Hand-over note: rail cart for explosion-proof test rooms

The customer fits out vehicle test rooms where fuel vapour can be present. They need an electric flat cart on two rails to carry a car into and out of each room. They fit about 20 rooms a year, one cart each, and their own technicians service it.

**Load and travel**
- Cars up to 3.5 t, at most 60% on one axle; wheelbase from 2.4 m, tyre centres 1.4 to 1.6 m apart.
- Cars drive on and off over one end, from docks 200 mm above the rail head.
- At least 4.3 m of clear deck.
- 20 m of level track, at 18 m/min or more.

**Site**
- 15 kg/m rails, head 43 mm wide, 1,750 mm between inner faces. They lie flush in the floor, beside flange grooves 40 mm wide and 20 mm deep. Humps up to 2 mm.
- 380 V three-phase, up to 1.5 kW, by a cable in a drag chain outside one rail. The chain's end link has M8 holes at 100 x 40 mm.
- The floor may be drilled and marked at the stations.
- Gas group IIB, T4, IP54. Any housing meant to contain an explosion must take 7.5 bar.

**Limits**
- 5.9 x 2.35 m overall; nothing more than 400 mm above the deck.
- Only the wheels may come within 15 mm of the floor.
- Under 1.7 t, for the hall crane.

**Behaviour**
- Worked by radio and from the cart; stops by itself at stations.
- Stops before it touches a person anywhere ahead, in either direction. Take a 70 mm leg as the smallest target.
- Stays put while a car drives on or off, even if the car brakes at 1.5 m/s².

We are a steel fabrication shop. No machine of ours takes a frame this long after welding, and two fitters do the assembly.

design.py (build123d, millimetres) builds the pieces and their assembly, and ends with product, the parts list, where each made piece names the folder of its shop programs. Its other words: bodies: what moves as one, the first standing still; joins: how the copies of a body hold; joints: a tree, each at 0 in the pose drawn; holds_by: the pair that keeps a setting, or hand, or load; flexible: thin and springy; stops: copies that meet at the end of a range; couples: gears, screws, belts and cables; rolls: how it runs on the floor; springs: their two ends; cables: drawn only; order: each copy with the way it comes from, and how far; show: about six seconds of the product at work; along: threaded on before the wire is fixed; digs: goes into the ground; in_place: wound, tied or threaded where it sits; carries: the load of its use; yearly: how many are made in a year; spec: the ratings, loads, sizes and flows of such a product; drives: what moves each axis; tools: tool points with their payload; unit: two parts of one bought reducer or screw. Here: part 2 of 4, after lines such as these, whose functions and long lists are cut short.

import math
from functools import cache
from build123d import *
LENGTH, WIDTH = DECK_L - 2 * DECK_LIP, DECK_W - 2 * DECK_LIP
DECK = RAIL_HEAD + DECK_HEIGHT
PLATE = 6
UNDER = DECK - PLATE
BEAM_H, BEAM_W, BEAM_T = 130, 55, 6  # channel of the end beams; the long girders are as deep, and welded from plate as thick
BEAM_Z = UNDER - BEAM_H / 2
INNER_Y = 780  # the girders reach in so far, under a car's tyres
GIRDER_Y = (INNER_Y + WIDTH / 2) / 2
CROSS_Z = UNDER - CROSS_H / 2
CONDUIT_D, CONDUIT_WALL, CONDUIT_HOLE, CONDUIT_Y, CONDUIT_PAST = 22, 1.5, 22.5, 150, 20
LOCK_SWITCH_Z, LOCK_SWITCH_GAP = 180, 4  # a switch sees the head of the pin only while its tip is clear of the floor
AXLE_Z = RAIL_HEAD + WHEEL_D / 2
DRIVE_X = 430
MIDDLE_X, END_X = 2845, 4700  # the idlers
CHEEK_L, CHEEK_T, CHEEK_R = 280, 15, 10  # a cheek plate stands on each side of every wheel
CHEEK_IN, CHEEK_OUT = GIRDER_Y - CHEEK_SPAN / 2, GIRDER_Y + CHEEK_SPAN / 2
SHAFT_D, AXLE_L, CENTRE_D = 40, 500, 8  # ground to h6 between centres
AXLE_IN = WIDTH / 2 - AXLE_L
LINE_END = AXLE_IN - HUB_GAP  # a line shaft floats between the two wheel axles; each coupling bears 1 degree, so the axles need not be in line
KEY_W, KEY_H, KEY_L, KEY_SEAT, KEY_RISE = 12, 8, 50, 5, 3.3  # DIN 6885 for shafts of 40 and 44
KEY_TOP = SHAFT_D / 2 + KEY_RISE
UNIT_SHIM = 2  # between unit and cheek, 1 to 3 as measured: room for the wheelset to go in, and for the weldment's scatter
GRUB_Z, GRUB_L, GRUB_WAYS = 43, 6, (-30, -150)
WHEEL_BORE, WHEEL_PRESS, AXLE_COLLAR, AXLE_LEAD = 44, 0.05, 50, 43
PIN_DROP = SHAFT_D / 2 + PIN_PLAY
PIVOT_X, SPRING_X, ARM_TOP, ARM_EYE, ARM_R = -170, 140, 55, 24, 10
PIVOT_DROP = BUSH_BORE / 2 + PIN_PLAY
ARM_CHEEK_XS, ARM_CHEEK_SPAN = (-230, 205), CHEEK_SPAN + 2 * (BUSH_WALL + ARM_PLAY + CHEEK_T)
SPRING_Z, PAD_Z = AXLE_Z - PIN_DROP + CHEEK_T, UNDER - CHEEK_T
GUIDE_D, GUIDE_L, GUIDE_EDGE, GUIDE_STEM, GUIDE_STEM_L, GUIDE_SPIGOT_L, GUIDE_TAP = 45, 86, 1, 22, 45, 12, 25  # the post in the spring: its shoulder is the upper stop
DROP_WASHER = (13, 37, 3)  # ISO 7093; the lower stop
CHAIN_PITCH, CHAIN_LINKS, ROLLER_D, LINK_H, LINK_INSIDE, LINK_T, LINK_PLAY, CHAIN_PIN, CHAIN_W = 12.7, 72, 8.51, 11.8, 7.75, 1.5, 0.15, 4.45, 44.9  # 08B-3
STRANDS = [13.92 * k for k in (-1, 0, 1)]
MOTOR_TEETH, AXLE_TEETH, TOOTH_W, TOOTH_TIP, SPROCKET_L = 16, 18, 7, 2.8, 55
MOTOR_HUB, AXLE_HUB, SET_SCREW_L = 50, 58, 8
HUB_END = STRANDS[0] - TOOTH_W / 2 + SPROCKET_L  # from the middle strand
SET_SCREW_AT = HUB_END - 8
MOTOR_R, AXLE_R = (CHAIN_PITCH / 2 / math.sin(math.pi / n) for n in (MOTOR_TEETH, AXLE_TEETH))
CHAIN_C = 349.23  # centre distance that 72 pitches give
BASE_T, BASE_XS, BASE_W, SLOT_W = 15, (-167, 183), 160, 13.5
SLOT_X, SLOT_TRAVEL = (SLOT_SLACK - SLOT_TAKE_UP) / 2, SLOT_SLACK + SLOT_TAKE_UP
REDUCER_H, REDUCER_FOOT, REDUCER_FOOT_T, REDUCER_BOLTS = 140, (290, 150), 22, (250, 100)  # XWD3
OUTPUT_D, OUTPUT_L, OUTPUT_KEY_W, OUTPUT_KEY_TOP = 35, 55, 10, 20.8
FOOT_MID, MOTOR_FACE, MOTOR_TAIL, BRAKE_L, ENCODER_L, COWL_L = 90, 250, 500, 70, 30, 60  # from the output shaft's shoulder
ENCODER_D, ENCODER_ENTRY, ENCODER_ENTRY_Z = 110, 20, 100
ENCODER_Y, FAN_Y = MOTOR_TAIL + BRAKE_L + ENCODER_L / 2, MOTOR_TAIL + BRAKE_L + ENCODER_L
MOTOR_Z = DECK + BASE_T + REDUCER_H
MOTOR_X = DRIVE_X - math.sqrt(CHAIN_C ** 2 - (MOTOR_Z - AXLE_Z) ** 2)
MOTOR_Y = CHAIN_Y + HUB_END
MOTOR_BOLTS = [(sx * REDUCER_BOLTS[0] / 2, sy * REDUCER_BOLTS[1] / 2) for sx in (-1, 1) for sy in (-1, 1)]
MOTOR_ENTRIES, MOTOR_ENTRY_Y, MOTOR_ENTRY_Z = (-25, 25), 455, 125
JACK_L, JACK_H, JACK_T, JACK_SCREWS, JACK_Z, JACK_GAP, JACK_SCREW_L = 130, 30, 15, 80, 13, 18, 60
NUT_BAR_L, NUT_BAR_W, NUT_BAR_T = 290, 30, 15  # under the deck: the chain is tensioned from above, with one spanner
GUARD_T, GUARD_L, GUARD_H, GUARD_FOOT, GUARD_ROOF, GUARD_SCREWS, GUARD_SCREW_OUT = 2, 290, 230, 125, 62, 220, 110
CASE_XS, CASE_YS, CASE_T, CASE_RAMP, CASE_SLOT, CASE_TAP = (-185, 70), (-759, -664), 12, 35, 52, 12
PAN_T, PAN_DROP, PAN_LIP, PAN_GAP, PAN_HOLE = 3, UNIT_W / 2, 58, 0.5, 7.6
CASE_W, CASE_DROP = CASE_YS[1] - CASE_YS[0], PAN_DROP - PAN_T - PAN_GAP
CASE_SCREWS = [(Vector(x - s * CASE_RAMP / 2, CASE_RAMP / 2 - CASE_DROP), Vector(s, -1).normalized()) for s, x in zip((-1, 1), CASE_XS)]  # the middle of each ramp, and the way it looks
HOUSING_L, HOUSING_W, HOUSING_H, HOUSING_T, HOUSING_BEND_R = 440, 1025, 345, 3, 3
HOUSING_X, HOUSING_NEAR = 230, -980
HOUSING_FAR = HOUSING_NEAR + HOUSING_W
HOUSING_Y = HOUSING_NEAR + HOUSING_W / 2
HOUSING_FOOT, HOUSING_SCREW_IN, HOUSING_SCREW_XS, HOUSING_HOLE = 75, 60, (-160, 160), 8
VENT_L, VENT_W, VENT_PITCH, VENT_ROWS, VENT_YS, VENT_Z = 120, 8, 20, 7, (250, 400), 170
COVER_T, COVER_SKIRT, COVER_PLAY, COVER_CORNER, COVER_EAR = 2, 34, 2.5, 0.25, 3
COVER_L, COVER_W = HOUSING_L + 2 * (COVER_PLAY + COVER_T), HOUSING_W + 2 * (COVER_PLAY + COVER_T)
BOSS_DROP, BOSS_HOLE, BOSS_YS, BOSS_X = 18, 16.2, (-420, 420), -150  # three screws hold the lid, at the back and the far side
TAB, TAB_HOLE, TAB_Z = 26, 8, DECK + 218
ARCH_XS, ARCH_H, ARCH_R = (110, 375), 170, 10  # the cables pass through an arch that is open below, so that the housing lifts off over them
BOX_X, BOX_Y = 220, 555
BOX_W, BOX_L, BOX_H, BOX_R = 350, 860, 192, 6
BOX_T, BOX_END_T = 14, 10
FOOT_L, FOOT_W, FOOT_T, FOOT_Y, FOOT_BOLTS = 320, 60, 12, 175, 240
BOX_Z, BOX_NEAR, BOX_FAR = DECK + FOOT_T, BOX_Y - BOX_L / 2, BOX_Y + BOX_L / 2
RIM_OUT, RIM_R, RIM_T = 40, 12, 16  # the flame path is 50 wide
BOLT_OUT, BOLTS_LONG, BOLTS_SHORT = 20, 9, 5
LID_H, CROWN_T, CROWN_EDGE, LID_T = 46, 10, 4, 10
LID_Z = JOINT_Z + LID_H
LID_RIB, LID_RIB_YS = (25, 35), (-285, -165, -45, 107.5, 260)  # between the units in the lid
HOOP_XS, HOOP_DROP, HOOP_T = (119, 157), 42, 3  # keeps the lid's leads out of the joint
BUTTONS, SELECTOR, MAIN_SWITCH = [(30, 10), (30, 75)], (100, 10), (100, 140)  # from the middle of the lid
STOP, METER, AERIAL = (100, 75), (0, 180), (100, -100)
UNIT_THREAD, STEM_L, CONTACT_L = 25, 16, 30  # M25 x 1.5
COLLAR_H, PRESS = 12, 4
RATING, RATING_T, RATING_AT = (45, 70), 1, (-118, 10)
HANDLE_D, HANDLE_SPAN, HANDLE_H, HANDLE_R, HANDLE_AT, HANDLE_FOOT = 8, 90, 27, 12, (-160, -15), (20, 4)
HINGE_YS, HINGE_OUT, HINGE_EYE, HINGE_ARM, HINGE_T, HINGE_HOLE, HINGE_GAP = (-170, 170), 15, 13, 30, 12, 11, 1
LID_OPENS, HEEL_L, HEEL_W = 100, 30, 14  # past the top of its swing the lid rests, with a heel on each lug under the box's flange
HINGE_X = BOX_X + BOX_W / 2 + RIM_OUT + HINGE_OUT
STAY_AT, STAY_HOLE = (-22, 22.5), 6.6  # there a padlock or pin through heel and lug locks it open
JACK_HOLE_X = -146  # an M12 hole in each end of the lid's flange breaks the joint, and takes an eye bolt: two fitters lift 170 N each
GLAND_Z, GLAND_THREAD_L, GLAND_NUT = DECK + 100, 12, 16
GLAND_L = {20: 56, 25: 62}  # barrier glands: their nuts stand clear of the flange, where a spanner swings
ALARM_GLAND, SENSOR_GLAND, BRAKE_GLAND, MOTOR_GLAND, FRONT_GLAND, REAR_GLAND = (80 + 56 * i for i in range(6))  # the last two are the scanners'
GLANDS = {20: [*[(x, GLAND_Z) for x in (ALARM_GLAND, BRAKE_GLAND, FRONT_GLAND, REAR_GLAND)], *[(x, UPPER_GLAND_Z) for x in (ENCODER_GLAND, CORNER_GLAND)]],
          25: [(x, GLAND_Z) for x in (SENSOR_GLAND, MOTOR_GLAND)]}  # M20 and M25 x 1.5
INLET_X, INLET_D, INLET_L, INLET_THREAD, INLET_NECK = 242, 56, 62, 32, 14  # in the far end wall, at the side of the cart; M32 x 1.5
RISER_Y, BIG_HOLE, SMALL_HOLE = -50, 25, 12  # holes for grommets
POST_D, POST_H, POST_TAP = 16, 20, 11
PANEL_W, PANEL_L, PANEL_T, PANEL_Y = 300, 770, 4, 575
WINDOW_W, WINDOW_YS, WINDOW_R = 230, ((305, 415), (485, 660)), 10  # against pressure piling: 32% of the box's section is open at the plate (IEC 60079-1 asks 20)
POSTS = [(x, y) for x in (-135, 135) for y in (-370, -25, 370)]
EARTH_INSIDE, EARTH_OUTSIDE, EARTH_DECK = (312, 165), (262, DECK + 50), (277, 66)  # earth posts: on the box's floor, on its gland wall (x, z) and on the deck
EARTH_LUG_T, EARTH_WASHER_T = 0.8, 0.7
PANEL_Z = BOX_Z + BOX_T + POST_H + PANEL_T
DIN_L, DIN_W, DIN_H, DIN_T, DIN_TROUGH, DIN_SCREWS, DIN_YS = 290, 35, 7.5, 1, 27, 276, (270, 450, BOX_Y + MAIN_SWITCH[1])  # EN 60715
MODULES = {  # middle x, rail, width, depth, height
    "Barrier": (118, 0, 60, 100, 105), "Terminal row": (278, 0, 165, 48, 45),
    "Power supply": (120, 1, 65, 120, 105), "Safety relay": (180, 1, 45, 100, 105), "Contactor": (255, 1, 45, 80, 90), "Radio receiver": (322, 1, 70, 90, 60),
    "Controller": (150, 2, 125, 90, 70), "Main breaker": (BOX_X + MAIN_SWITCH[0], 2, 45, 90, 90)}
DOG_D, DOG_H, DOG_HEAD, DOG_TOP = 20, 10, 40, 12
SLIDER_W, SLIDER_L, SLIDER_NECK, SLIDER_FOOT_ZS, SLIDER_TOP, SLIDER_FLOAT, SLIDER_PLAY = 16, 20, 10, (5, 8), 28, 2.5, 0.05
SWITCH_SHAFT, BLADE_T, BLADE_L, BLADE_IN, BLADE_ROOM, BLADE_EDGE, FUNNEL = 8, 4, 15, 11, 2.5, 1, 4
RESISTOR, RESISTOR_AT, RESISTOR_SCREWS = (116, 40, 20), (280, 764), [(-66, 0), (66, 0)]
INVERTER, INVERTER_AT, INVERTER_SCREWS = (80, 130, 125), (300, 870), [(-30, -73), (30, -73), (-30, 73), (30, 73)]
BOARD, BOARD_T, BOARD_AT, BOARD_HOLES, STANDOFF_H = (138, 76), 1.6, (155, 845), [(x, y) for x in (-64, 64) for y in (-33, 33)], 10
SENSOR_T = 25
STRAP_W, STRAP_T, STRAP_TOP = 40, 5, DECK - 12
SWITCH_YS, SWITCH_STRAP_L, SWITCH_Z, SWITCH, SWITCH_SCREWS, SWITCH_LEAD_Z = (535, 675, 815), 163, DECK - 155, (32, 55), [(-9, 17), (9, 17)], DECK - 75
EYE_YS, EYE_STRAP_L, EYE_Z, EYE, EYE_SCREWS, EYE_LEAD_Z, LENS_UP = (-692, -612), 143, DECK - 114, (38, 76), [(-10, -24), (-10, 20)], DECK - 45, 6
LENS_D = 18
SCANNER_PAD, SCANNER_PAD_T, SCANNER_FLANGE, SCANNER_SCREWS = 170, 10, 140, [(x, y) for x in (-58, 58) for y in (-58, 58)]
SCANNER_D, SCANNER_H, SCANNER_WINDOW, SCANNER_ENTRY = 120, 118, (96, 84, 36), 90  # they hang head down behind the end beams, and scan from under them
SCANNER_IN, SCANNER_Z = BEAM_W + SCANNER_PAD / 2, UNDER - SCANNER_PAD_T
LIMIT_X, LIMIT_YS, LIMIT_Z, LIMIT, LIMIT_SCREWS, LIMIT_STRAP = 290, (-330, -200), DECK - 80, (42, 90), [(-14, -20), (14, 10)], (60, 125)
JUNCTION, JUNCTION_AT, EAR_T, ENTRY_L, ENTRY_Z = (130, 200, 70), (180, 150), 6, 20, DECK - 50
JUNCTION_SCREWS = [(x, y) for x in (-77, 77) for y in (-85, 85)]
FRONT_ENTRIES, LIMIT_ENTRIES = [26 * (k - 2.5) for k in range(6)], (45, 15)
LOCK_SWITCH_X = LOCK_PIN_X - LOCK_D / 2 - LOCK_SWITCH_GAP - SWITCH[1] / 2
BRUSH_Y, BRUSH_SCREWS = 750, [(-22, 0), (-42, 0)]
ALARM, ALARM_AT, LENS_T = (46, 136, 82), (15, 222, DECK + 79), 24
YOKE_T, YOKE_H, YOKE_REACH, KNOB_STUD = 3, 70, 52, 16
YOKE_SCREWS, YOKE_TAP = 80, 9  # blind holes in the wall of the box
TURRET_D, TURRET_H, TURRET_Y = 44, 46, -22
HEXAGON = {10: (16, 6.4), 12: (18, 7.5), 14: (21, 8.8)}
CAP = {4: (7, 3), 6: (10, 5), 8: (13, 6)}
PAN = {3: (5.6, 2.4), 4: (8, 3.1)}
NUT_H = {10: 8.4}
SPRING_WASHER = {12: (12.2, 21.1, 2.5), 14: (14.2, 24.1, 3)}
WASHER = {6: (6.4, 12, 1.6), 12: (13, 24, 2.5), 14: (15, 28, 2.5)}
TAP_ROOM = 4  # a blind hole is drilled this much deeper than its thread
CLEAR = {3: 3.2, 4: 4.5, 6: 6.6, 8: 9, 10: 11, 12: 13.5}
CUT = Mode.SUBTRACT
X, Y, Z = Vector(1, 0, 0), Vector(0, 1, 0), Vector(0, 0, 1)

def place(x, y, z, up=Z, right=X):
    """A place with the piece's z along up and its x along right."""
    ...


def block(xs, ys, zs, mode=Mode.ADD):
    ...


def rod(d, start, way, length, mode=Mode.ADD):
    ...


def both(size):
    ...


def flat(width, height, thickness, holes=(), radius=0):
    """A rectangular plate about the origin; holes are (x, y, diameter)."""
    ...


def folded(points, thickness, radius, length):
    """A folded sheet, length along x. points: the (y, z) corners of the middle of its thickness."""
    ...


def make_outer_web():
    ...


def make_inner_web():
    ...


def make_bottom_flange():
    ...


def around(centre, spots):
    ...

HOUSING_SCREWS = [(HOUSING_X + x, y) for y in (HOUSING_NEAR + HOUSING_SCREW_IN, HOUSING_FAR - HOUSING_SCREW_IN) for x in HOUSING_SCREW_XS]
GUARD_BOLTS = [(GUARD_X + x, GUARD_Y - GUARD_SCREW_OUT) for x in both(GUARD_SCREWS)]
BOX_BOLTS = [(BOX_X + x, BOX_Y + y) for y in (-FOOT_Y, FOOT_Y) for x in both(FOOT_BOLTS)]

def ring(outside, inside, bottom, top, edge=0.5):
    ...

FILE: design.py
# ================================================================ Drive
def chain_pins():
    """The chain's pins, about the motor sprocket, in the frame of the sprockets: x up, y toward the clear end."""
    a = math.asin((MOTOR_R - AXLE_R) / CHAIN_C)
    run, wrap = CHAIN_C * math.cos(a) / CHAIN_PITCH, AXLE_TEETH * (0.5 - a / math.pi)  # in pitches
    pins = []
    for s in range(CHAIN_LINKS):
        if s < run:
            pins.append(Vector(MOTOR_R * math.sin(a), MOTOR_R * math.cos(a)) + Vector(math.cos(a), -math.sin(a)) * s * CHAIN_PITCH)
        elif s < run + wrap:
            pins.append(Vector(CHAIN_C, 0) + Vector(0, AXLE_R).rotate(Axis.Z, -math.degrees(a) - (s - run) * 360 / AXLE_TEETH))
        elif s < 2 * run + wrap:
            pins.append(Vector(CHAIN_C + AXLE_R * math.sin(a), -AXLE_R * math.cos(a)) - Vector(math.cos(a), math.sin(a)) * (s - run - wrap) * CHAIN_PITCH)
        else:
            pins.append(Vector(0, -MOTOR_R).rotate(Axis.Z, math.degrees(a) - (s - 2 * run - wrap) * 360 / MOTOR_TEETH))
    return [p.rotate(Axis.Z, math.degrees(math.atan2(DRIVE_X - MOTOR_X, AXLE_Z - MOTOR_Z))) for p in pins]


def make_chain():
    pins = chain_pins()
    links = [Location((p + q) / 2, (0, 0, math.degrees(math.atan2(q.Y - p.Y, q.X - p.X)))) for p, q in zip(pins, pins[1:] + pins[:1])]
    outside = LINK_INSIDE / 2 + LINK_T + LINK_PLAY
    inner = [z + offset for z in STRANDS for offset in (-LINK_INSIDE / 2 - LINK_T, LINK_INSIDE / 2)]
    outer = [STRANDS[0] - outside - LINK_T, STRANDS[-1] + outside]
    between = [z + outside for z in STRANDS[:-1]]  # two plates that lie close are drawn as one
    with BuildPart() as chain:
        for d, middles, length in ((CHAIN_PIN, [0], CHAIN_W), (ROLLER_D, STRANDS, LINK_INSIDE)):
            with BuildSketch(*[Plane.XY.offset(z - length / 2) for z in middles]):
                with Locations(*pins):
                    Circle(d / 2)
            extrude(amount=length)
        for first, levels, thickness in ((0, inner, LINK_T), (1, outer, LINK_T), (1, between, STRANDS[-1] - 2 * outside)):
            with BuildSketch(*[Plane.XY.offset(z) for z in levels]):
                with Locations(*links[first::2]):
                    SlotCenterToCenter(CHAIN_PITCH, LINK_H)
            extrude(amount=thickness)
    return chain.part


def sprocket(teeth, pitch_r, hub, bore, key_w, key_top, roller):
    """Three rows of teeth about z = 0, hub toward +z, keyway toward +x, set screw toward +y; roller points to one tooth gap."""
    tip, seat, half, start = pitch_r + TOOTH_TIP, ROLLER_D / 2 + 0.1, TOOTH_W / 2, HUB_END - SPROCKET_L
    rows = [spot for z in STRANDS for spot in ((hub / 2, z - half), (pitch_r - seat, z - half), (tip, z - half / 2), (tip, z + half / 2), (pitch_r - seat, z + half), (hub / 2, z + half))]
    with BuildPart() as body:
        with BuildSketch(Plane.XZ):
            Polygon((bore / 2, start), *rows, (hub / 2, HUB_END), (bore / 2, HUB_END), align=None)
        revolve(axis=Axis.Z)
        with BuildSketch():
            with PolarLocations(pitch_r, teeth, math.degrees(math.atan2(roller.Y, roller.X))):
                Circle(seat)
                Polygon((-2.1, -3.8), (3.5, -6.6), (3.5, 6.6), (-2.1, 3.8), align=None)
        extrude(amount=-start, both=True, mode=CUT)
        block((0, key_top), both(key_w), (start, HUB_END), CUT)
        rod(8, (0, 0, SET_SCREW_AT), Y, hub, CUT)  # M8
    return body.part


def make_motor_sprocket():
    return sprocket(MOTOR_TEETH, MOTOR_R, MOTOR_HUB, OUTPUT_D, OUTPUT_KEY_W, OUTPUT_KEY_TOP, chain_pins()[-3])


def make_axle_sprocket():
    centre = Vector(AXLE_Z - MOTOR_Z, DRIVE_X - MOTOR_X)
    return sprocket(AXLE_TEETH, AXLE_R, AXLE_HUB, SHAFT_D, KEY_W, KEY_TOP, max(chain_pins(), key=lambda p: p.dot(centre)) - centre)


def make_reducer_housing():
    with BuildPart() as housing:
        with BuildSketch():
            Polygon((0, 3), (48, 3), (52, 40), (62, 110), (98, 160), (115, 160), (115, 215), (85, 215), (85, MOTOR_FACE - 14), (100, MOTOR_FACE - 14), (100, MOTOR_FACE), (0, MOTOR_FACE), align=None)
        revolve(axis=Axis.Y)
        foot_ys = [FOOT_MID + y for y in both(REDUCER_FOOT[1])]
        block(both(REDUCER_FOOT[0]), foot_ys, (-REDUCER_H, REDUCER_FOOT_T - REDUCER_H))
        with BuildSketch(Plane.XZ.offset(-foot_ys[0] - 10)):
            Polygon((-90, -REDUCER_H), (90, -REDUCER_H), (42, 0), (-42, 0), align=None)
        extrude(amount=20 - REDUCER_FOOT[1])
        with BuildSketch(Plane.XZ.offset(-215)):  # the bolts through the pin ring
            with PolarLocations(102, 6):
                RegularPolygon(9, 6)
        extrude(amount=-7)
        rod(18, (0, 120, 0), Z, 95)  # oil filler and breather
        rod(22, (0, 125, -30), -X, 78)  # oil sight glass
        rod(OUTPUT_D + 10.2, (0, 0, 0), Y, MOTOR_FACE, CUT)
        rod(170.2, (0, 169.9, 0), Y, 36.2, CUT)
        for x, y in MOTOR_BOLTS:
            rod(14, (x, FOOT_MID + y, -REDUCER_H), Z, REDUCER_FOOT_T, CUT)
    return housing.part


def make_reducer_output():
    with BuildPart() as shaft:
        rod(OUTPUT_D, (0, -OUTPUT_L, 0), Y, OUTPUT_L)
        chamfer(shaft.edges().group_by(Axis.Y)[0], 1)
        rod(OUTPUT_D + 10, (0, 0, 0), Y, 170)
        rod(170, (0, 170, 0), Y, 36)  # pin carrier and cycloid discs
        rod(24.2, (0, 176, 0), Y, 30, CUT)
        with BuildSketch(Plane.XY.offset(OUTPUT_D / 2 - KEY_SEAT)):
            with Locations((0, -OUTPUT_L / 2)):
                SlotOverall(KEY_L, OUTPUT_KEY_W, rotation=90)
        extrude(amount=KEY_SEAT, mode=CUT)
    return shaft.part


def make_motor_stator():
    with BuildPart() as stator:
        rod(200, (0, MOTOR_FACE, 0), Y, 12)  # IEC 90 B5 flange
        rod(146, (0, MOTOR_FACE, 0), Y, MOTOR_TAIL - MOTOR_FACE)
        for y in (MOTOR_FACE + 36, MOTOR_TAIL - 18):  # flameproof end shields
            rod(180, (0, y, 0), Y, 18)
        with BuildSketch(Plane.XZ.offset(-MOTOR_FACE - 54)):  # cooling fins
            with PolarLocations(80, 24):
                Rectangle(18, 4)
        extrude(amount=MOTOR_FACE + 72 - MOTOR_TAIL)
        with BuildSketch(Plane.XZ.offset(-MOTOR_FACE - 12)):  # flange bolts
            with PolarLocations(86, 4, 45):
                RegularPolygon(9, 6)
        extrude(amount=-7)
        box_y = MOTOR_ENTRY_Y - 85
        rod(80, (0, box_y, 0), Z, 100)
        block((-55, 55), (box_y - 55, box_y + 55), (100, 148))  # terminal box and its lid
        block((-64, 64), (box_y - 64, box_y + 64), (148, 162))
        for x in MOTOR_ENTRIES:
            rod(30, (x, box_y, MOTOR_ENTRY_Z), Y, 85)
        rod(24.2, (0, MOTOR_FACE, 0), Y, MOTOR_TAIL - MOTOR_FACE, CUT)
        rod(80.6, (0, MOTOR_FACE + 79, 0), Y, 107, CUT)
    return stator.part


def make_motor_rotor():
    with BuildPart() as rotor:
        rod(24, (0, 177, 0), Y, FAN_Y + 35 - 177)
        rod(80, (0, MOTOR_FACE + 80, 0), Y, 105)
        rod(130, (0, FAN_Y + 10, 0), Y, 3)  # fan
        with BuildSketch(Plane.XZ.offset(-FAN_Y - 13)):
            with PolarLocations(37, 7):
                Rectangle(54, 3)
        extrude(amount=-22)
    return rotor.part


def make_motor_brake():
    with BuildPart() as brake:
        rod(180, (0, MOTOR_TAIL, 0), Y, 14)
        rod(160, (0, MOTOR_TAIL, 0), Y, BRAKE_L)
        rod(10, (0, MOTOR_TAIL + 35, 0), Z - X, 150)  # hand release, for towing
        rod(24.2, (0, MOTOR_TAIL, 0), Y, BRAKE_L, CUT)
    return brake.part


def make_motor_encoder():
    with BuildPart() as encoder:
        rod(ENCODER_D, (0, FAN_Y, 0), -Y, ENCODER_L)
        rod(ENCODER_ENTRY, (0, ENCODER_Y, 0), Z, ENCODER_ENTRY_Z)  # gland
        rod(24.2, (0, FAN_Y, 0), -Y, ENCODER_L, CUT)
    return encoder.part


def make_motor_cowl():
    start, end = MOTOR_TAIL + BRAKE_L - 20, FAN_Y + COWL_L
    with BuildPart() as cowl:
        rod(164, (0, start, 0), Y, end - start)
        fillet(cowl.edges().group_by(Axis.Y)[-1], 6)
        rod(160, (0, start, 0), Y, end - start - 4, CUT)
        rod(ENCODER_ENTRY + 2, (0, ENCODER_Y, 0), Z, ENCODER_ENTRY_Z, CUT)
        with BuildSketch(Plane.XZ.offset(-end)):
            with GridLocations(14, 54, 8, 2):
                Rectangle(8, 46)
        extrude(amount=4, mode=CUT)
    return cowl.part


def make_motor_base():
    with BuildPart() as base:
        with BuildSketch():
            with Locations((sum(BASE_XS) / 2, 0)):
                RectangleRounded(BASE_XS[1] - BASE_XS[0], BASE_W, 5)
            with Locations(*around((SLOT_X, 0), MOTOR_BOLTS)):
                SlotCenterToCenter(SLOT_TRAVEL, SLOT_W, mode=CUT)
        extrude(amount=BASE_T)
    return base.part


JACK_HOLES = [(x, JACK_Z - JACK_H / 2, 10) for x in both(JACK_SCREWS)]  # M10


def make_jack_block():
    return flat(JACK_L, JACK_H, JACK_T, JACK_HOLES)


NUT_BAR_HOLES = [(x, 0, 12) for x in both(REDUCER_BOLTS[0])]  # M12


@cache
def make_nut_bar():
    return flat(NUT_BAR_L, NUT_BAR_W, NUT_BAR_T, NUT_BAR_HOLES)


def make_chain_guard():
    t = GUARD_T / 2
    with BuildPart() as guard:
        add(folded([(-GUARD_FOOT, t), (t, t), (t, GUARD_H - t), (GUARD_ROOF, GUARD_H - t)], GUARD_T, GUARD_T, GUARD_L))
        for x in both(GUARD_SCREWS):
            rod(HOUSING_HOLE, (x, -GUARD_SCREW_OUT, 0), Z, GUARD_T, CUT)
    return guard.part


@cache
def make_chain_case_side():
    with BuildPart() as wall:
        block(CASE_XS, (-CASE_DROP, UNDER - AXLE_Z), (0, CASE_T))
        chamfer(wall.edges().filter_by(Axis.Z).group_by(Axis.Y)[0], CASE_RAMP)
        rod(CASE_SLOT, (0, 0, 0), Z, CASE_T, CUT)
        block(both(CASE_SLOT), (-CASE_DROP, 0), (0, CASE_T), CUT)  # the axle comes in from below
        for at, out in CASE_SCREWS:
            rod(6, at + Z * CASE_T / 2, -out, CASE_TAP, CUT)  # M6
            rod(5, at + Z * CASE_T / 2, -out, CASE_TAP + TAP_ROOM, CUT)
    return wall.part


PAN_YS, PAN_H, PAN_LIP_H = (CASE_XS[0] - PAN_GAP, CASE_XS[1] + PAN_GAP), UNDER - AXLE_Z + PAN_DROP - 2, PAN_DROP - CASE_SLOT / 2
PAN_W, PAN_RAMP = CASE_W + 2 * PAN_T, CASE_RAMP + 2 * PAN_GAP  # it seats on its two ramps


def make_chain_pan():
    t = PAN_T / 2
    (a, b), ramp, lip = (PAN_YS[0] - t, PAN_YS[1] + t), PAN_RAMP + (2 - math.sqrt(2)) * t, PAN_W / 2 + PAN_T + t
    with BuildPart() as pan:
        add(folded([(a, PAN_H), (a, t + ramp), (a + ramp, t), (b - ramp, t), (b, t + ramp), (b, PAN_H)], PAN_T, PAN_T, PAN_W))
        add(folded([(-lip, PAN_LIP_H), (-lip, t), (lip, t), (lip, PAN_LIP_H)], PAN_T, PAN_T, PAN_LIP), rotation=(0, 0, 90))  # the lips close the slots
        for at, out in CASE_SCREWS:
            for x in both(CASE_W - CASE_T):
                rod(PAN_HOLE, (x, at.X, PAN_DROP + at.Y), (0, out.X, out.Y), PAN_T, CUT)
    return pan.part


# ================================================================ Housing
def make_housing_front():
    return flat(HOUSING_W, HOUSING_H, HOUSING_T)


def make_housing_back():
    with BuildPart() as wall:
        with BuildSketch():
            Rectangle(HOUSING_W, HOUSING_H)
            with Locations(*[(y, VENT_Z - HOUSING_H / 2) for y in VENT_YS]):  # air for the motor's fan
                with GridLocations(0, VENT_PITCH, 1, VENT_ROWS):
                    SlotOverall(VENT_L, VENT_W, mode=CUT)
            with Locations(*[(y, HOUSING_H / 2 - BOSS_DROP) for y in BOSS_YS]):
                Circle(BOSS_HOLE / 2, mode=CUT)
        extrude(amount=HOUSING_T)
    return wall.part


def make_housing_side():
    t = HOUSING_T / 2
    with BuildPart() as wall:
        add(folded([(t, HOUSING_H), (t, t), (HOUSING_FOOT, t)], HOUSING_T, HOUSING_BEND_R, HOUSING_L - 2 * HOUSING_T))
        for x in HOUSING_SCREW_XS:
            rod(HOUSING_HOLE, (x, HOUSING_SCREW_IN, 0), Z, HOUSING_T, CUT)
    return wall.part


def make_housing_cable_side():
    with BuildPart() as wall:
        add(make_housing_side())
        with BuildSketch(Plane.XZ):
            with Locations((HOUSING_X - sum(ARCH_XS) / 2, 0)):
                RectangleRounded(ARCH_XS[1] - ARCH_XS[0], 2 * ARCH_H, ARCH_R)
        extrude(amount=-HOUSING_FOOT, mode=CUT)
        rod(BOSS_HOLE, (-BOSS_X, 0, HOUSING_H - BOSS_DROP), Y, HOUSING_T, CUT)
    return wall.part


def make_housing_tab():
    return flat(TAB, TAB, HOUSING_T, [(0, 0, TAB_HOLE)])


def make_housing_lid():
    t, drop, relief = COVER_T / 2, COVER_T - COVER_SKIRT, 2 * (2 * COVER_T + COVER_CORNER)
    with BuildPart() as lid:
        for length, width, turn in ((COVER_L, COVER_W, 0), (COVER_W, COVER_L, 90)):
            a, b = both(width - COVER_T)
            add(folded([(a, drop), (a, t), (b, t), (b, drop)], COVER_T, COVER_T, length - relief), rotation=(0, 0, turn))
            with Locations(*[Rotation(0, 0, turn) * Pos(0, y, (drop - COVER_EAR) / 2) for y in (a, b)]):  # the skirts meet at the corners
                Box(length - relief + 2 * COVER_T, COVER_T, -drop - COVER_EAR)
        for y in BOSS_YS:
            rod(HOUSING_HOLE, (COVER_L / 2, y, -BOSS_DROP), -X, COVER_T, CUT)
        rod(HOUSING_HOLE, (BOSS_X, COVER_W / 2, -BOSS_DROP), -Y, COVER_T, CUT)
    return lid.part


# ================================================================ Control box
LID_BOLTS = [((BOX_W + 2 * BOLT_OUT) * (i / (BOLTS_SHORT - 1) - 0.5), (BOX_L + 2 * BOLT_OUT) * (j / (BOLTS_LONG - 1) - 0.5))
             for i in range(BOLTS_SHORT) for j in range(BOLTS_LONG) if i in (0, BOLTS_SHORT - 1) or j in (0, BOLTS_LONG - 1)]
LID_UNITS = [*BUTTONS, SELECTOR, MAIN_SWITCH, STOP, METER, AERIAL]
BOX_POSTS = [  # root and way, from the middle of the box's underside
    *[(Vector(x, PANEL_Y - BOX_Y + y, BOX_T), Z) for x, y in POSTS],
    (Vector(EARTH_INSIDE[0] - BOX_X, EARTH_INSIDE[1] - BOX_Y, BOX_T), Z), (Vector(EARTH_OUTSIDE[0] - BOX_X, -BOX_L / 2, EARTH_OUTSIDE[1] - BOX_Z), -Y)]
BOX_THREADS = [  # diameter, pitch, mouth, way, depth
    *[(12, 1.75, Vector(x, y, BOX_H), -Z, RIM_T) for x, y in LID_BOLTS],
    *[(10, 1.5, Vector(x - BOX_X, y - BOX_Y, -FOOT_T), Z, FOOT_T) for x, y in BOX_BOLTS],
    *[(6, 1, root + way * POST_H, -way, POST_TAP) for root, way in BOX_POSTS],
    *[(6, 1, Vector(-BOX_W / 2, ALARM_AT[1] - BOX_Y + y, ALARM_AT[2] - BOX_Z), X, YOKE_TAP) for y in both(YOKE_SCREWS)],
    *[(d, 1.5, Vector(x - BOX_X, -BOX_L / 2, z - BOX_Z), Y, BOX_END_T) for d, spots in GLANDS.items() for x, z in spots],
    (INLET_THREAD, 1.5, Vector(INLET_X - BOX_X, BOX_L / 2, GLAND_Z - BOX_Z), -Y, BOX_END_T)]
LID_THREADS = [*[(UNIT_THREAD, 1.5, Vector(x, y, LID_H), -Z, LID_T) for x, y in LID_UNITS],
               *[(12, 1.75, Vector(JACK_HOLE_X, y, RIM_T), -Z, RIM_T) for y in both(BOX_L + 2 * BOLT_OUT)]]


def rim():
    return flat(BOX_W + 2 * RIM_OUT, BOX_L + 2 * RIM_OUT, RIM_T, radius=RIM_R)


def make_control_box():
    lug = hinge_lug()
    with BuildPart() as box:
        add(flat(BOX_W, BOX_L, BOX_H, radius=BOX_R))
        with Locations((0, 0, BOX_H - RIM_T)):
            add(rim())
        block(both(BOX_W - 2 * BOX_T), both(BOX_L - 2 * BOX_END_T), (BOX_T, BOX_H), CUT)
        for s in (-1, 1):
            block(both(FOOT_L), [s * FOOT_Y + y for y in both(FOOT_W)], (-FOOT_T, 0))
        for root, way in BOX_POSTS:
            rod(POST_D, root, way, POST_H)
        with Locations(*[place(HINGE_X - BOX_X, y + HINGE_GAP / 2, BOX_H, Y) for y in HINGE_YS]):
            add(lug)
        for y in HINGE_YS:
            rod(STAY_HOLE, (HINGE_X - BOX_X + STAY_AT[0], y + HINGE_GAP / 2, BOX_H - STAY_AT[1]), Y, HINGE_T, CUT)
        for d, _, mouth, way, depth in BOX_THREADS:
            rod(d, mouth, way, depth, CUT)
    return box.part


def make_control_box_lid():
    lug, (width, depth) = hinge_stop_lug(), LID_RIB
    with BuildPart() as lid:
        add(flat(BOX_W, BOX_L, LID_H, radius=BOX_R))
        fillet(lid.edges().group_by(Axis.Z)[-1], CROWN_EDGE)
        add(rim())
        block(both(BOX_W - 2 * CROWN_T), both(BOX_L - 2 * CROWN_T), (0, LID_H - LID_T), CUT)
        for y in LID_RIB_YS:
            block(both(BOX_W - CROWN_T), (y - width / 2, y + width / 2), (LID_H - LID_T - depth, LID_H - LID_T))
        hoop_ys = [LID_RIB_YS[1] + y for y in both(width / 2)]
        block(HOOP_XS, hoop_ys, (-HOOP_DROP, depth))
        block((HOOP_XS[0] + HOOP_T, HOOP_XS[1] - HOOP_T), hoop_ys, (HOOP_T - HOOP_DROP, 0), CUT)
        with Locations(*[place(HINGE_X - BOX_X, y - HINGE_GAP / 2, 0, -Y) for y in HINGE_YS]):
            add(lug)
        for x, y in LID_BOLTS:
            rod(CLEAR[12], (x, y, 0), Z, RIM_T, CUT)
        for d, _, mouth, way, length in LID_THREADS:
            rod(d, mouth, way, length, CUT)
    return lid.part

def make_handle():
    with BuildPart() as handle:
        with BuildLine(Plane.XZ) as path:
            a, b = both(HANDLE_SPAN)
            FilletPolyline((a, 0), (a, HANDLE_H), (b, HANDLE_H), (b, 0), radius=HANDLE_R)
        with BuildSketch():
            with Locations((a, 0)):
                Circle(HANDLE_D / 2)
        sweep(path=path.line)
        for x in (a, b):
            rod(HANDLE_FOOT[0], (x, 0, 0), Z, HANDLE_FOOT[1])
    return handle.part


def hinge_lug():
    root, top = -HINGE_OUT - HINGE_ARM, RIM_T + HINGE_EYE
    with BuildPart() as lug:
        with BuildSketch() as outline:
            Polygon((root, RIM_T), (-HINGE_EYE, RIM_T), (-HINGE_EYE, 0), (HINGE_EYE, 0), (HINGE_EYE, top), (root, top), align=None)
            fillet(outline.vertices().sort_by_distance((HINGE_EYE, top, 0))[0], HINGE_EYE)
            Circle(HINGE_EYE)
            Circle(HINGE_HOLE / 2, mode=CUT)
        extrude(amount=HINGE_T)
    return lug.part


def hinge_stop_lug():
    with BuildPart() as lug:
        add(hinge_lug())
        with BuildSketch(Plane.XY.rotated((0, 0, LID_OPENS))):
            with Locations((0, -RIM_T)):
                Rectangle(HEEL_L, HEEL_W, align=(Align.MAX, Align.MAX))
            with Locations((0, -HINGE_HOLE / 2 - 1)):
                Rectangle(HINGE_EYE, HEEL_W, align=(Align.MAX, Align.MAX))
            with Locations((STAY_AT[0], -STAY_AT[1])):
                Circle(STAY_HOLE / 2, mode=CUT)
        extrude(amount=HINGE_T)
    return lug.part


def make_rating_plate():
    return flat(*RATING, RATING_T, radius=3)


@cache
def make_post():
    with BuildPart() as post:
        rod(POST_D, (0, 0, 0), Z, POST_H)
        chamfer(post.edges().group_by(Axis.Z)[-1], 0.5)
        rod(6, (0, 0, POST_H), -Z, POST_TAP, CUT)  # M6
        rod(5, (0, 0, POST_H), -Z, POST_TAP + TAP_ROOM, CUT)
    return post.part


DIN_BOLTS = [(BOX_X + x, y) for y in DIN_YS for x in both(DIN_SCREWS)]
UNIT_SCREWS = around(INVERTER_AT, INVERTER_SCREWS) + around(RESISTOR_AT, RESISTOR_SCREWS)
PANEL_HOLES = [(x, y, CLEAR[6] + 1) for x, y in POSTS] + [(x - BOX_X, y - PANEL_Y, d) for spots, d in ((DIN_BOLTS + UNIT_SCREWS, 4), (around(BOARD_AT, BOARD_HOLES), 3)) for x, y in spots]  # M4 and M3


def make_mounting_plate():
    with BuildPart() as plate:
        add(flat(PANEL_W, PANEL_L, PANEL_T, PANEL_HOLES, radius=5))
        with BuildSketch():
            for a, b in WINDOW_YS:
                with Locations((0, (a + b) / 2 - PANEL_Y)):
                    RectangleRounded(WINDOW_W, b - a, WINDOW_R)
        extrude(amount=PANEL_T, mode=CUT)
    return plate.part


def make_relay_board():
    return flat(*BOARD, BOARD_T, [(x, y, CLEAR[3]) for x, y in BOARD_HOLES])


def make_alarm_yoke():
    t, (a, b) = YOKE_T / 2, both(ALARM[1] + YOKE_T)
    with BuildPart() as yoke:
        add(folded([(a, YOKE_REACH), (a, t), (b, t), (b, YOKE_REACH)], YOKE_T, YOKE_T, YOKE_H))
        rod(CLEAR[8], (0, a - t, BOX_X - BOX_W / 2 - ALARM_AT[0]), Y, b - a + YOKE_T, CUT)
        for y in both(YOKE_SCREWS):
            rod(CLEAR[6], (0, y, 0), Z, YOKE_T, CUT)
    return yoke.part


# ================================================================ Bought electrical units
@cache
def make_din_rail():
    with BuildPart() as rail:
        block(both(DIN_L), both(DIN_TROUGH), (0, DIN_H))
        block(both(DIN_L), both(DIN_W), (DIN_H - DIN_T, DIN_H))
        block(both(DIN_L), both(DIN_TROUGH - 2 * DIN_T), (DIN_T, DIN_H), CUT)
        for x in both(DIN_SCREWS):
            rod(CLEAR[4], (x, 0, 0), Z, DIN_T, CUT)
    return rail.part


def module(name, poles, nose=True):
    """A unit that snaps on a DIN rail, with a row of terminal screws on each shoulder."""
    _, _, width, depth, height = MODULES[name]
    shoulder = height - 14 * nose
    with BuildPart() as case:
        block(both(width), both(depth), (3, shoulder))
        if nose:
            block(both(width), both(depth - 36), (shoulder, height))
        block(both(width), both(DIN_W + 0.1), (DIN_H - DIN_T, DIN_H), CUT)
        block(both(width), both(DIN_W - 1.6), (0, DIN_H), CUT)  # its catches reach under the rail's lips
        with BuildSketch(Plane.XY.offset(shoulder)):
            with GridLocations(width / poles, depth - 18, poles, 2):
                Circle(2.5)
        extrude(amount=-5, mode=CUT)
    return case.part


def make_barrier():
    return module("Barrier", 9)


def make_terminal_row():
    return module("Terminal row", 20, nose=False)


def make_power_supply():
    return module("Power supply", 6)


def make_safety_relay():
    return module("Safety relay", 6)


def make_contactor():
    return module("Contactor", 4)


def make_main_breaker():
    with BuildPart() as case:
        add(module("Main breaker", 3))
        for d, length in ((DOG_D + 0.2, DOG_H), (DOG_D + 4.2, DOG_H / 2 + 0.1)):
            rod(d, (0, 0, MODULES["Main breaker"][4] - DOG_H), Z, length, CUT)
    return case.part


def make_main_breaker_dog():
    (bottom, top), run = SLIDER_FOOT_ZS, both(SLIDER_L + 2 * SLIDER_FLOAT)
    with BuildPart() as dog:
        rod(DOG_D, (0, 0, -DOG_H), Z, DOG_H + DOG_TOP)
        rod(DOG_D + 4, (0, 0, -DOG_H), Z, DOG_H / 2)  # its collar is shut in the breaker's case
        rod(DOG_HEAD, (0, 0, DOG_TOP), -Z, DOG_H)
        block(both(SLIDER_W + 4 * SLIDER_PLAY), run, (bottom, top + 4 * SLIDER_PLAY), CUT)  # the slider is captive in this T-slot
        block(both(SLIDER_NECK + 2 * SLIDER_PLAY), run, (bottom, DOG_TOP), CUT)
    return dog.part


def make_main_breaker_slider():
    with BuildPart() as slider:
        for width, zs in ((SLIDER_W, SLIDER_FOOT_ZS), (SLIDER_NECK, (SLIDER_FOOT_ZS[1], SLIDER_TOP)), (SLIDER_W, (DOG_TOP + 4 * SLIDER_PLAY, SLIDER_TOP))):
            block(both(width), both(SLIDER_L), zs)
        block(both(SLIDER_W), both(BLADE_T + 2 * SLIDER_PLAY), (SLIDER_TOP - BLADE_IN - BLADE_ROOM, SLIDER_TOP), CUT)
        chamfer(slider.edges().group_by(Axis.Z)[-1].filter_by(Axis.X).sort_by(Axis.Y)[1:3], FUNNEL)
    return slider.part


def make_braking_resistor():
    length, width, height = RESISTOR
    with BuildPart() as case:
        add(flat(length + 28, width, 3, [(x, y, CLEAR[4]) for x, y in RESISTOR_SCREWS]))
        block(both(length), both(width), (0, height))
        with BuildSketch(Plane.YZ):  # ribs
            with Locations((0, height)):
                with GridLocations(6, 0, 6, 1):
                    Rectangle(3, 3)
        extrude(amount=length / 2, both=True, mode=CUT)
    return case.part


def make_controller():
    return module("Controller", 18)


def make_radio_receiver():
    return module("Radio receiver", 10)


def make_inverter():
    width, depth, height = INVERTER
    with BuildPart() as case:
        block(both(width), both(depth + 30), (0, 3))
        block(both(width), both(depth), (0, height))
        with BuildSketch(Plane.XZ):  # heat sink
            with Locations((0, 14)):
                with GridLocations(9, 0, 8, 1):
                    Rectangle(6, 18)
        extrude(amount=depth / 2, both=True, mode=CUT)
        block(both(width - 20), (0, depth / 2 - 10), (height, height + 4))  # keypad
        for x, y in INVERTER_SCREWS:
            rod(CLEAR[4], (x, y, 0), Z, 3, CUT)
    return case.part


@cache
def make_earth_lug():
    with BuildPart() as lug:
        add(ring(11, CLEAR[6], 0, EARTH_LUG_T, 0))
        block((-12, -4), both(4), (0, EARTH_LUG_T))
        rod(6, (-10, 0, 3), -X, 10)  # crimped barrel
    return lug.part


@cache
def make_earth_lock_washer():
    return ring(11, 6.4, 0, EARTH_WASHER_T, 0)


def stem():
    """The threaded stem of a unit in the lid, and its contact block."""
    rod(UNIT_THREAD, (0, 0, 0), -Z, STEM_L)
    rod(UNIT_THREAD - 4, (0, 0, -STEM_L), -Z, CONTACT_L)


def operator():
    with BuildPart() as body:
        rod(40, (0, 0, 0), Z, COLLAR_H)
        chamfer(body.edges().group_by(Axis.Z)[-1], 3)
        stem()
        rod(20.2, (0, 0, COLLAR_H), -Z, 2 * PRESS + 2, CUT)
    return body.part


def make_stop_button_body():
    return operator()


@cache
def make_push_button_body():
    return operator()


def make_selector_body():
    return operator()


def make_main_switch_body():
    with BuildPart() as body:
        add(operator())
        rod(SWITCH_SHAFT + 0.1, (0, 0, COLLAR_H), -Z, COLLAR_H + STEM_L + CONTACT_L, CUT)
    return body.part


def make_stop_button_head():
    with BuildPart() as head:
        rod(42, (0, 0, COLLAR_H + PRESS), Z, 20)
        fillet(head.edges().group_by(Axis.Z)[-1], 5)
        rod(20, (0, 0, COLLAR_H + PRESS), -Z, 2 * PRESS + 2)
    return head.part


@cache
def make_push_button_cap():
    with BuildPart() as cap:
        rod(20, (0, 0, COLLAR_H - PRESS - 2), Z, 2 * PRESS + 2)
        fillet(cap.edges().group_by(Axis.Z)[-1], 2)
    return cap.part


def make_selector_knob():
    with BuildPart() as knob:
        rod(20, (0, 0, COLLAR_H), -Z, 2 * PRESS + 2)
        rod(28, (0, 0, COLLAR_H + 0.2), Z, 4)
        rod(20, (0, 0, COLLAR_H), Z, 1)
        with BuildSketch(Plane.XY.offset(COLLAR_H + 4)):
            SlotOverall(34, 9, rotation=90)
        extrude(amount=12)
    return knob.part


DOG_Z = PANEL_Z + MODULES["Main breaker"][4]


def make_main_switch_knob():
    tip = DOG_Z + SLIDER_TOP - BLADE_IN - LID_Z
    with BuildPart() as knob:
        add(make_selector_knob())
        rod(6, (-5, 10, COLLAR_H + 10), X, 10, CUT)  # a padlock's shackle locks it at OFF
        rod(SWITCH_SHAFT, (0, 0, tip), Z, COLLAR_H - tip)
        rod(SWITCH_SHAFT + 6, (0, 0, -STEM_L - CONTACT_L - 0.1), -Z, 2)  # the clip that keeps the shaft in its bush
        for s in (-1, 1):
            block(both(SWITCH_SHAFT), (s * BLADE_T / 2, s * SWITCH_SHAFT), (tip, tip + BLADE_L), CUT)
        chamfer(knob.edges().group_by(Axis.Z)[0].filter_by(Axis.X), BLADE_EDGE)
    return knob.part


def make_meter():
    with BuildPart() as meter:
        rod(66, (0, 0, 0), Z, 12)
        chamfer(meter.edges().group_by(Axis.Z)[-1], 3)
        rod(46, (0, 0, 12), -Z, 3, CUT)
        stem()
    return meter.part


def make_aerial():
    with BuildPart() as aerial:
        rod(64, (0, 0, 0), Z, 5)
        chamfer(aerial.edges().group_by(Axis.Z)[-1], 2)
        stem()
    return aerial.part


def gland(thread, bore):
    """Entry body, the chamber that is filled with compound, and the nut."""
    length = GLAND_L[thread]
    with BuildPart() as body:
        with BuildSketch(Plane.XY, Plane.XY.offset(length - GLAND_NUT)):
            RegularPolygon(thread / 2 + 3, 6, major_radius=False)
        extrude(amount=GLAND_NUT - 4)
        rod(thread + 3, (0, 0, 0), Z, length)
        chamfer(body.edges().filter_by(GeomType.CIRCLE).group_by(Axis.Z)[-1], 1.5)
        rod(thread, (0, 0, 0), -Z, GLAND_THREAD_L)
        rod(bore, (0, 0, -GLAND_THREAD_L), Z, GLAND_THREAD_L + length, CUT)
    return body.part


@cache
def make_large_gland():
    return gland(25, 13.5)


@cache
def make_small_gland():
    return gland(20, 8.5)


def grommet(hole, wall, bore):
    with BuildPart() as body:
        rod(hole, (0, 0, 0), Z, wall)
        rod(hole + 4, (0, 0, -1.5), Z, 1.5)
        rod(hole + 1.6, (0, 0, wall), Z, 1.5)  # the lip that is pushed through
        rod(bore, (0, 0, -1.5), Z, wall + 3, CUT)
    return body.part


@cache
def make_beam_grommet():
    return grommet(SMALL_HOLE, BEAM_T, 7)


@cache
def make_deck_grommet():
    return grommet(BIG_HOLE, PLATE, 16)


@cache
def make_conduit_bush():
    with BuildPart() as bush:
        rod(CONDUIT_D, (0, 0, 0), -Z, 3)
        rod(CONDUIT_D - 2 * CONDUIT_WALL + 0.6, (0, 0, 0), Z, 10)  # squeezed into the tube
        rod(11, (0, 0, -3), Z, 13, CUT)
    return bush.part


def sensor(size, screws, radius):
    """A sensor's case on its strap, with the lead's boss on top."""
    with BuildPart() as case:
        add(flat(*size, SENSOR_T, [(x, y, CLEAR[4]) for x, y in screws], radius))
        rod(10, (0, size[1] / 2, SENSOR_T / 2), Y, 8)
    return case.part


@cache
def make_station_switch():
    return sensor(SWITCH, SWITCH_SCREWS, 5)


@cache
def make_obstacle_sensor():
    with BuildPart() as case:
        add(sensor(EYE, EYE_SCREWS, 3))
        rod(LENS_D, (-EYE[0] / 2, LENS_UP, SENSOR_T / 2), X, 1, CUT)  # lens
        block((0, EYE[0] / 2 - 4), (6 - EYE[1] / 2, 8), (SENSOR_T - 0.8, SENSOR_T), CUT)  # cover of the range screw
    return case.part


@cache
def make_limit_switch():
    with BuildPart() as case:
        add(flat(*LIMIT, SENSOR_T, [(x, y, CLEAR[4]) for x, y in LIMIT_SCREWS], 4))
        rod(14, (LIMIT[0] / 2, ENTRY_Z - LIMIT_Z, SENSOR_T / 2), X, 8)
        rod(12, (0, 10 - LIMIT[1] / 2, SENSOR_T), Z, 4)
    return case.part


@cache
def make_limit_switch_lever():
    with BuildPart() as lever:
        with BuildSketch():
            with Locations((0, -25)):
                SlotCenterToCenter(50, 12, rotation=90)
        extrude(amount=5)
        rod(20, (0, -50, 5), Z, 10)
    return lever.part


def ears(screws):
    for x, y in screws:
        rod(22, (x, y, 0), -Z, EAR_T)
        block((x / 2, x), (y - 6, y + 6), (-EAR_T, 0))
    for x, y in screws:
        rod(CLEAR[6], (x, y, 0), -Z, EAR_T, CUT)


def make_junction_box():
    (width, length, height), z = JUNCTION, ENTRY_Z - UNDER
    with BuildPart() as box:
        with BuildSketch():
            RectangleRounded(width, length, 10)
        extrude(amount=-height)
        for y in FRONT_ENTRIES:
            rod(18, (-width / 2, y, z), -X, ENTRY_L)
        for x, d in ((SENSOR_GLAND - JUNCTION_AT[0], 26), *((x, 18) for x in LIMIT_ENTRIES)):
            rod(d, (x, -length / 2, z), -Y, ENTRY_L)
        ears(JUNCTION_SCREWS)
    return box.part


def make_supply_connector():
    with BuildPart() as inlet:
        with BuildSketch():
            RegularPolygon(INLET_D / 2, 6, major_radius=False)
        extrude(amount=14)
        rod(INLET_D - 2, (0, 0, 0), Z, INLET_L)
        chamfer(inlet.edges().group_by(Axis.Z)[-1], 1)
        rod(INLET_THREAD, (0, 0, 0), -Z, INLET_NECK)  # its leads are potted in the neck
        rod(44, (0, 0, INLET_L), -Z, 30, CUT)  # the trailing cable plugs in here
        block(both(6), (-25, 0), (INLET_L - 30, INLET_L), CUT)  # key
        with Locations((0, 0, INLET_L - 30)):
            with PolarLocations(12, 4):
                Cylinder(2.5, 20, align=(Align.CENTER, Align.CENTER, Align.MIN))
    return inlet.part


@cache
def make_safety_scanner():
    with BuildPart() as case:
        add(flat(SCANNER_FLANGE, SCANNER_FLANGE, EAR_T, [(x, y, CLEAR[6]) for x, y in SCANNER_SCREWS], 12))
        rod(SCANNER_D, (0, 0, 0), Z, SCANNER_H)
        chamfer(case.edges().group_by(Axis.Z)[-1], 6)
        rod(26, (0, 0, SCANNER_Z - CROSS_Z), -X, SCANNER_ENTRY)  # gland
    return case.part


@cache
def make_scanner_window():
    root, tip, height = SCANNER_WINDOW
    with BuildPart() as window:
        Cone(root / 2, tip / 2, height, align=(Align.CENTER, Align.CENTER, Align.MIN))
        fillet(window.edges().group_by(Axis.Z)[-1], 3)
    return window.part


def make_earthing_brush():
    reach = UNDER - AXLE_Z - SHAFT_D / 2
    with BuildPart() as brush:
        with BuildSketch():
            with Locations((BRUSH_SCREWS[1][0] / 2, 0)):
                SlotCenterToCenter(-BRUSH_SCREWS[1][0], 24)
            with Locations(*BRUSH_SCREWS):
                Circle(CLEAR[6] / 2, mode=CUT)
        extrude(amount=-EAR_T)
        rod(22, (0, 0, 0), -Z, reach - 8)
        block(both(10), both(12), (-reach, 0))
    return brush.part


def make_alarm_body():
    depth, width, height = ALARM
    with BuildPart() as body:
        Box(depth, width, height)
        fillet(body.edges().filter_by(Axis.X), 8)
        rod(TURRET_D, (0, TURRET_Y, height / 2), Z, TURRET_H)  # terminal chamber
        chamfer(body.edges().group_by(Axis.Z)[-1], 5)
        rod(18, (0, TURRET_Y, (height + TURRET_H) / 2), -Y, TURRET_D / 2 + 14)
        rod(16, (0, 36, height / 2), Z, 18)  # blanking plug
        for s in (-1, 1):
            rod(8, (0, s * width / 2, 0), Y * -s, KNOB_STUD, CUT)  # M8
    return body.part


def make_alarm_lens():
    with BuildPart() as lens:
        with BuildSketch():
            RectangleRounded(ALARM[1], ALARM[2] + 4, 8)
        extrude(amount=LENS_T)
        fillet(lens.edges().group_by(Axis.Z)[-1], 4)
        block(both(ALARM[1] / 2), both(ALARM[2] - 18), (LENS_T - 1, LENS_T), CUT)
    return lens.part


def make_alarm_sounder():
    return flat(ALARM[1] / 2, ALARM[2] - 18, 1.5)


@cache
def make_clamp_knob():
    with BuildPart() as knob:
        with BuildSketch(Plane.XY.offset(13)):  # DIN 6336
            Circle(20)
            with PolarLocations(23, 6):
                Circle(6, mode=CUT)
        extrude(amount=13)
        rod(14, (0, 0, 0), Z, 13)
        rod(8, (0, 0, 0), -Z, KNOB_STUD)
    return knob.part


# ================================================================ Fasteners
def hexagon(flats, height, thread=0, length=0, bore=0):
    with BuildPart() as body:
        with BuildSketch():
            RegularPolygon(flats / 2, 6, major_radius=False)
        extrude(amount=height)
        with BuildSketch(Plane.XZ):  # the corners are turned off
            Polygon((flats / 2, height), (flats, height - 0.3 * flats), (flats, height), align=None)
        revolve(axis=Axis.Z, mode=CUT)
        if length:
            rod(thread, (0, 0, 0), -Z, length)
        if bore:
            rod(thread, (0, 0, height), -Z, bore, CUT)
    return body.part


def bolt(d, length):
    return hexagon(*HEXAGON[d], d, length)


def nut(d):
    return hexagon(HEXAGON[d][0], NUT_H[d], d, bore=NUT_H[d])


def washer(d):
    return ring(WASHER[d][1], WASHER[d][0], 0, WASHER[d][2], 0)


def spring_washer(d):
    """Pressed flat."""
    bore, outside, thickness = SPRING_WASHER[d]
    with BuildPart() as body:
        add(ring(outside, bore, 0, thickness, 0))
        block((0, outside), both(1), (0, thickness), CUT)
    return body.part


def cap_screw(d, length):
    with BuildPart() as screw:
        rod(CAP[d][0], (0, 0, 0), Z, d)
        rod(d, (0, 0, 0), -Z, length)
        with BuildSketch(Plane.XY.offset(d)):
            RegularPolygon(CAP[d][1] / 2, 6, major_radius=False)
        extrude(amount=-0.55 * d, mode=CUT)
    return screw.part


def pan_screw(d, length):
    head, height = PAN[d]
    with BuildPart() as screw:
        rod(head, (0, 0, 0), Z, height)
        fillet(screw.edges().group_by(Axis.Z)[-1], height / 2)
        rod(d, (0, 0, 0), -Z, length)
        with BuildSketch(Plane.XY.offset(height)):
            Rectangle(d, d / 5)
            Rectangle(d / 5, d)
        extrude(amount=-height / 2, mode=CUT)
    return screw.part


@cache
def make_bearing_bolt():
    return bolt(14, 40)


@cache
def make_bearing_washer():
    return washer(14)


@cache
def make_bearing_lock_washer():
    return spring_washer(14)


@cache
def make_reducer_bolt():
    return bolt(12, 65)


@cache
def make_reducer_washer():
    return washer(12)


@cache
def make_reducer_lock_washer():
    return spring_washer(12)


@cache
def make_jack_screw():
    return bolt(10, JACK_SCREW_L)


@cache
def make_jack_nut():
    return nut(10)


@cache
def make_lid_bolt():
    return bolt(12, 35)


@cache
def make_drop_stop_bolt():
    return bolt(12, 25)


@cache
def make_drop_stop_washer():
    bore, outside, thickness = DROP_WASHER
    return ring(outside, bore, 0, thickness, 0)


@cache
def make_coupling_screw():
    return cap_screw(8, 30)


@cache
def make_yoke_screw():
    with BuildPart() as screw:
        rod(10.5, (0, 0, 0), Z, 3.3)
        fillet(screw.edges().group_by(Axis.Z)[-1], 2.7)
        rod(6, (0, 0, 0), -Z, 10)
        with BuildSketch(Plane.XY.offset(3.3)):
            RegularPolygon(2, 6, major_radius=False)
        extrude(amount=-2, mode=CUT)
    return screw.part


@cache
def make_foot_bolt():
    return bolt(10, 16)


@cache
def make_hinge_bolt():
    return bolt(10, 40)


@cache
def make_hinge_nut():
    with BuildPart() as body:
        add(nut(10))
        add(ring(15, 10, NUT_H[10], NUT_H[10] + 3, 0))  # nylon insert
    return body.part


@cache
def make_housing_washer():
    return washer(6)


@cache
def make_keeper_screw():
    return cap_screw(8, 20)


@cache
def make_hanger_screw():
    return cap_screw(6, 12)


@cache
def make_earth_screw():
    return cap_screw(6, 10)


@cache
def make_sensor_screw():
    return cap_screw(4, 30)


@cache
def make_panel_screw():
    return pan_screw(4, 8)


@cache
def make_board_screw():
    return pan_screw(3, 6)


@cache
def make_standoff():
    return hexagon(5.5, STANDOFF_H, 3, 6, bore=7)


def set_screw(length):
    with BuildPart() as screw:
        rod(8, (0, 0, 0), -Z, length)
        chamfer(screw.edges().group_by(Axis.Z)[0], 0.8)
        with BuildSketch():
            RegularPolygon(2, 6, major_radius=False)
        extrude(amount=-length / 3, mode=CUT)
    return screw.part


@cache
def make_set_screw():
    return set_screw(SET_SCREW_L)


@cache
def make_grub_screw():
    return set_screw(GRUB_L)


# ================================================================ Where things stand
SIDES = (-1, 1)
IDLERS = [(x, s) for x in (MIDDLE_X, END_X) for s in SIDES]
CHEEK_FACES = [(s, y, s * way) for s in SIDES for y, way in ((CHEEK_OUT, 1), (CHEEK_IN, -1))]  # side, face away from the wheel, the way it looks
UNIT_FACES = [(s * y + way * UNIT_SHIM, way) for s, y, way in CHEEK_FACES]
ARM_CHEEK_YS = [s * GIRDER_Y + y for s in SIDES for y in both(ARM_CHEEK_SPAN - CHEEK_T)]  # the middle of each
KEEPERS = ([(x, s * y - way * CHEEK_T / 2, AXLE_Z - PIN_DROP) for x in (MIDDLE_X, END_X) for s, y, way in CHEEK_FACES]
           + [(MIDDLE_X + PIVOT_X, y, AXLE_Z - PIVOT_DROP) for y in ARM_CHEEK_YS])
HUBS = [(s * y, s * way) for s in SIDES for y, way in ((AXLE_IN, 1), (LINE_END, -1))]  # the face with the jaws, and the way that the hub runs from it
DROP_Z = PAD_Z - GUIDE_L - GUIDE_STEM_L
JACK_X = MOTOR_X + REDUCER_FOOT[0] / 2
FOOT_TOP = DECK + BASE_T + REDUCER_FOOT_T
KEY_Z, WHEEL_KEY_Z = (AXLE_Z + d / 2 - KEY_SEAT for d in (SHAFT_D, WHEEL_BORE))
STRAP_X = -STRAP_W / 2
LEVER_PIVOTS = [(LIMIT_X, y - SENSOR_T - 4, LIMIT_Z + 10 - LIMIT[1] / 2) for y in LIMIT_YS]
BOSS_Z = DECK + HOUSING_H - BOSS_DROP
BOSS_FACES = [*[place(HOUSING_X + COVER_L / 2 - COVER_T, HOUSING_Y + y, BOSS_Z, X, Y) for y in BOSS_YS], place(HOUSING_X + BOSS_X, HOUSING_FAR + COVER_PLAY, BOSS_Z, Y)]
HOUSING_SEATS = [place(x, y, DECK + t) for spots, t in ((HOUSING_SCREWS, HOUSING_T), (GUARD_BOLTS, GUARD_T)) for x, y in spots] + [face * Pos(0, 0, COVER_T) for face in BOSS_FACES]
PAN_WAYS = [Vector(out.X, 0, out.Y) for _, out in CASE_SCREWS]
PAN_SEATS = [place(*(Vector(DRIVE_X + at.X, sum(CASE_YS) / 2 + y, AXLE_Z + at.Y) + way * PAN_T), way, Y) for (at, _), way in zip(CASE_SCREWS, PAN_WAYS) for y in both(CASE_W - CASE_T)]
LOCK_PAD = place(LOCK_SWITCH_X, WIDTH / 2, LOCK_SWITCH_Z, Y, -Z)
EARTH_POSTS = [place(*EARTH_INSIDE, BOX_Z + BOX_T), place(EARTH_OUTSIDE[0], BOX_NEAR, EARTH_OUTSIDE[1], -Y), place(*EARTH_DECK, DECK)]
SENSORS = ([(STRAP_X, y, SWITCH_Z, -1, SWITCH_SCREWS) for y in SWITCH_YS] + [(STRAP_X, y, EYE_Z, -1, EYE_SCREWS) for y in EYE_YS]
           + [(LIMIT_X, y, LIMIT_Z, -1, LIMIT_SCREWS) for y in LIMIT_YS])


def upright(x, y, z, way):
    """A place for a plate that stands along the cart: its y up, its thickness toward way * y."""
    return place(x, y, z, Y * way, X * -way)


def on_axle(x, y, way=1, z=AXLE_Z):
    """A place on an axle: the piece's z toward way * y, its x up."""
    return place(x, y, z, Y * way, Z)


def on_lid(spot):
    return place(BOX_X + spot[0], BOX_Y + spot[1], LID_Z)


def on_rail(name):
    return place(MODULES[name][0], DIN_YS[MODULES[name][1]], PANEL_Z)


if __name__ == "__main__":
    gearmotor = place(MOTOR_X, MOTOR_Y, MOTOR_Z)
    assembly = Compound(children=[
        *[upright(0, s * (WIDTH - BEAM_T) / 2 + BEAM_T / 2, BEAM_Z, -1) * make_outer_web() for s in SIDES],  # Outer web
        *[upright(0, s * (INNER_Y + BEAM_T / 2) + BEAM_T / 2, BEAM_Z, -1) * make_inner_web() for s in SIDES],  # Inner web
        *[place(0, s * GIRDER_Y, UNDER - BEAM_H) * make_bottom_flange() for s in SIDES],  # Bottom flange
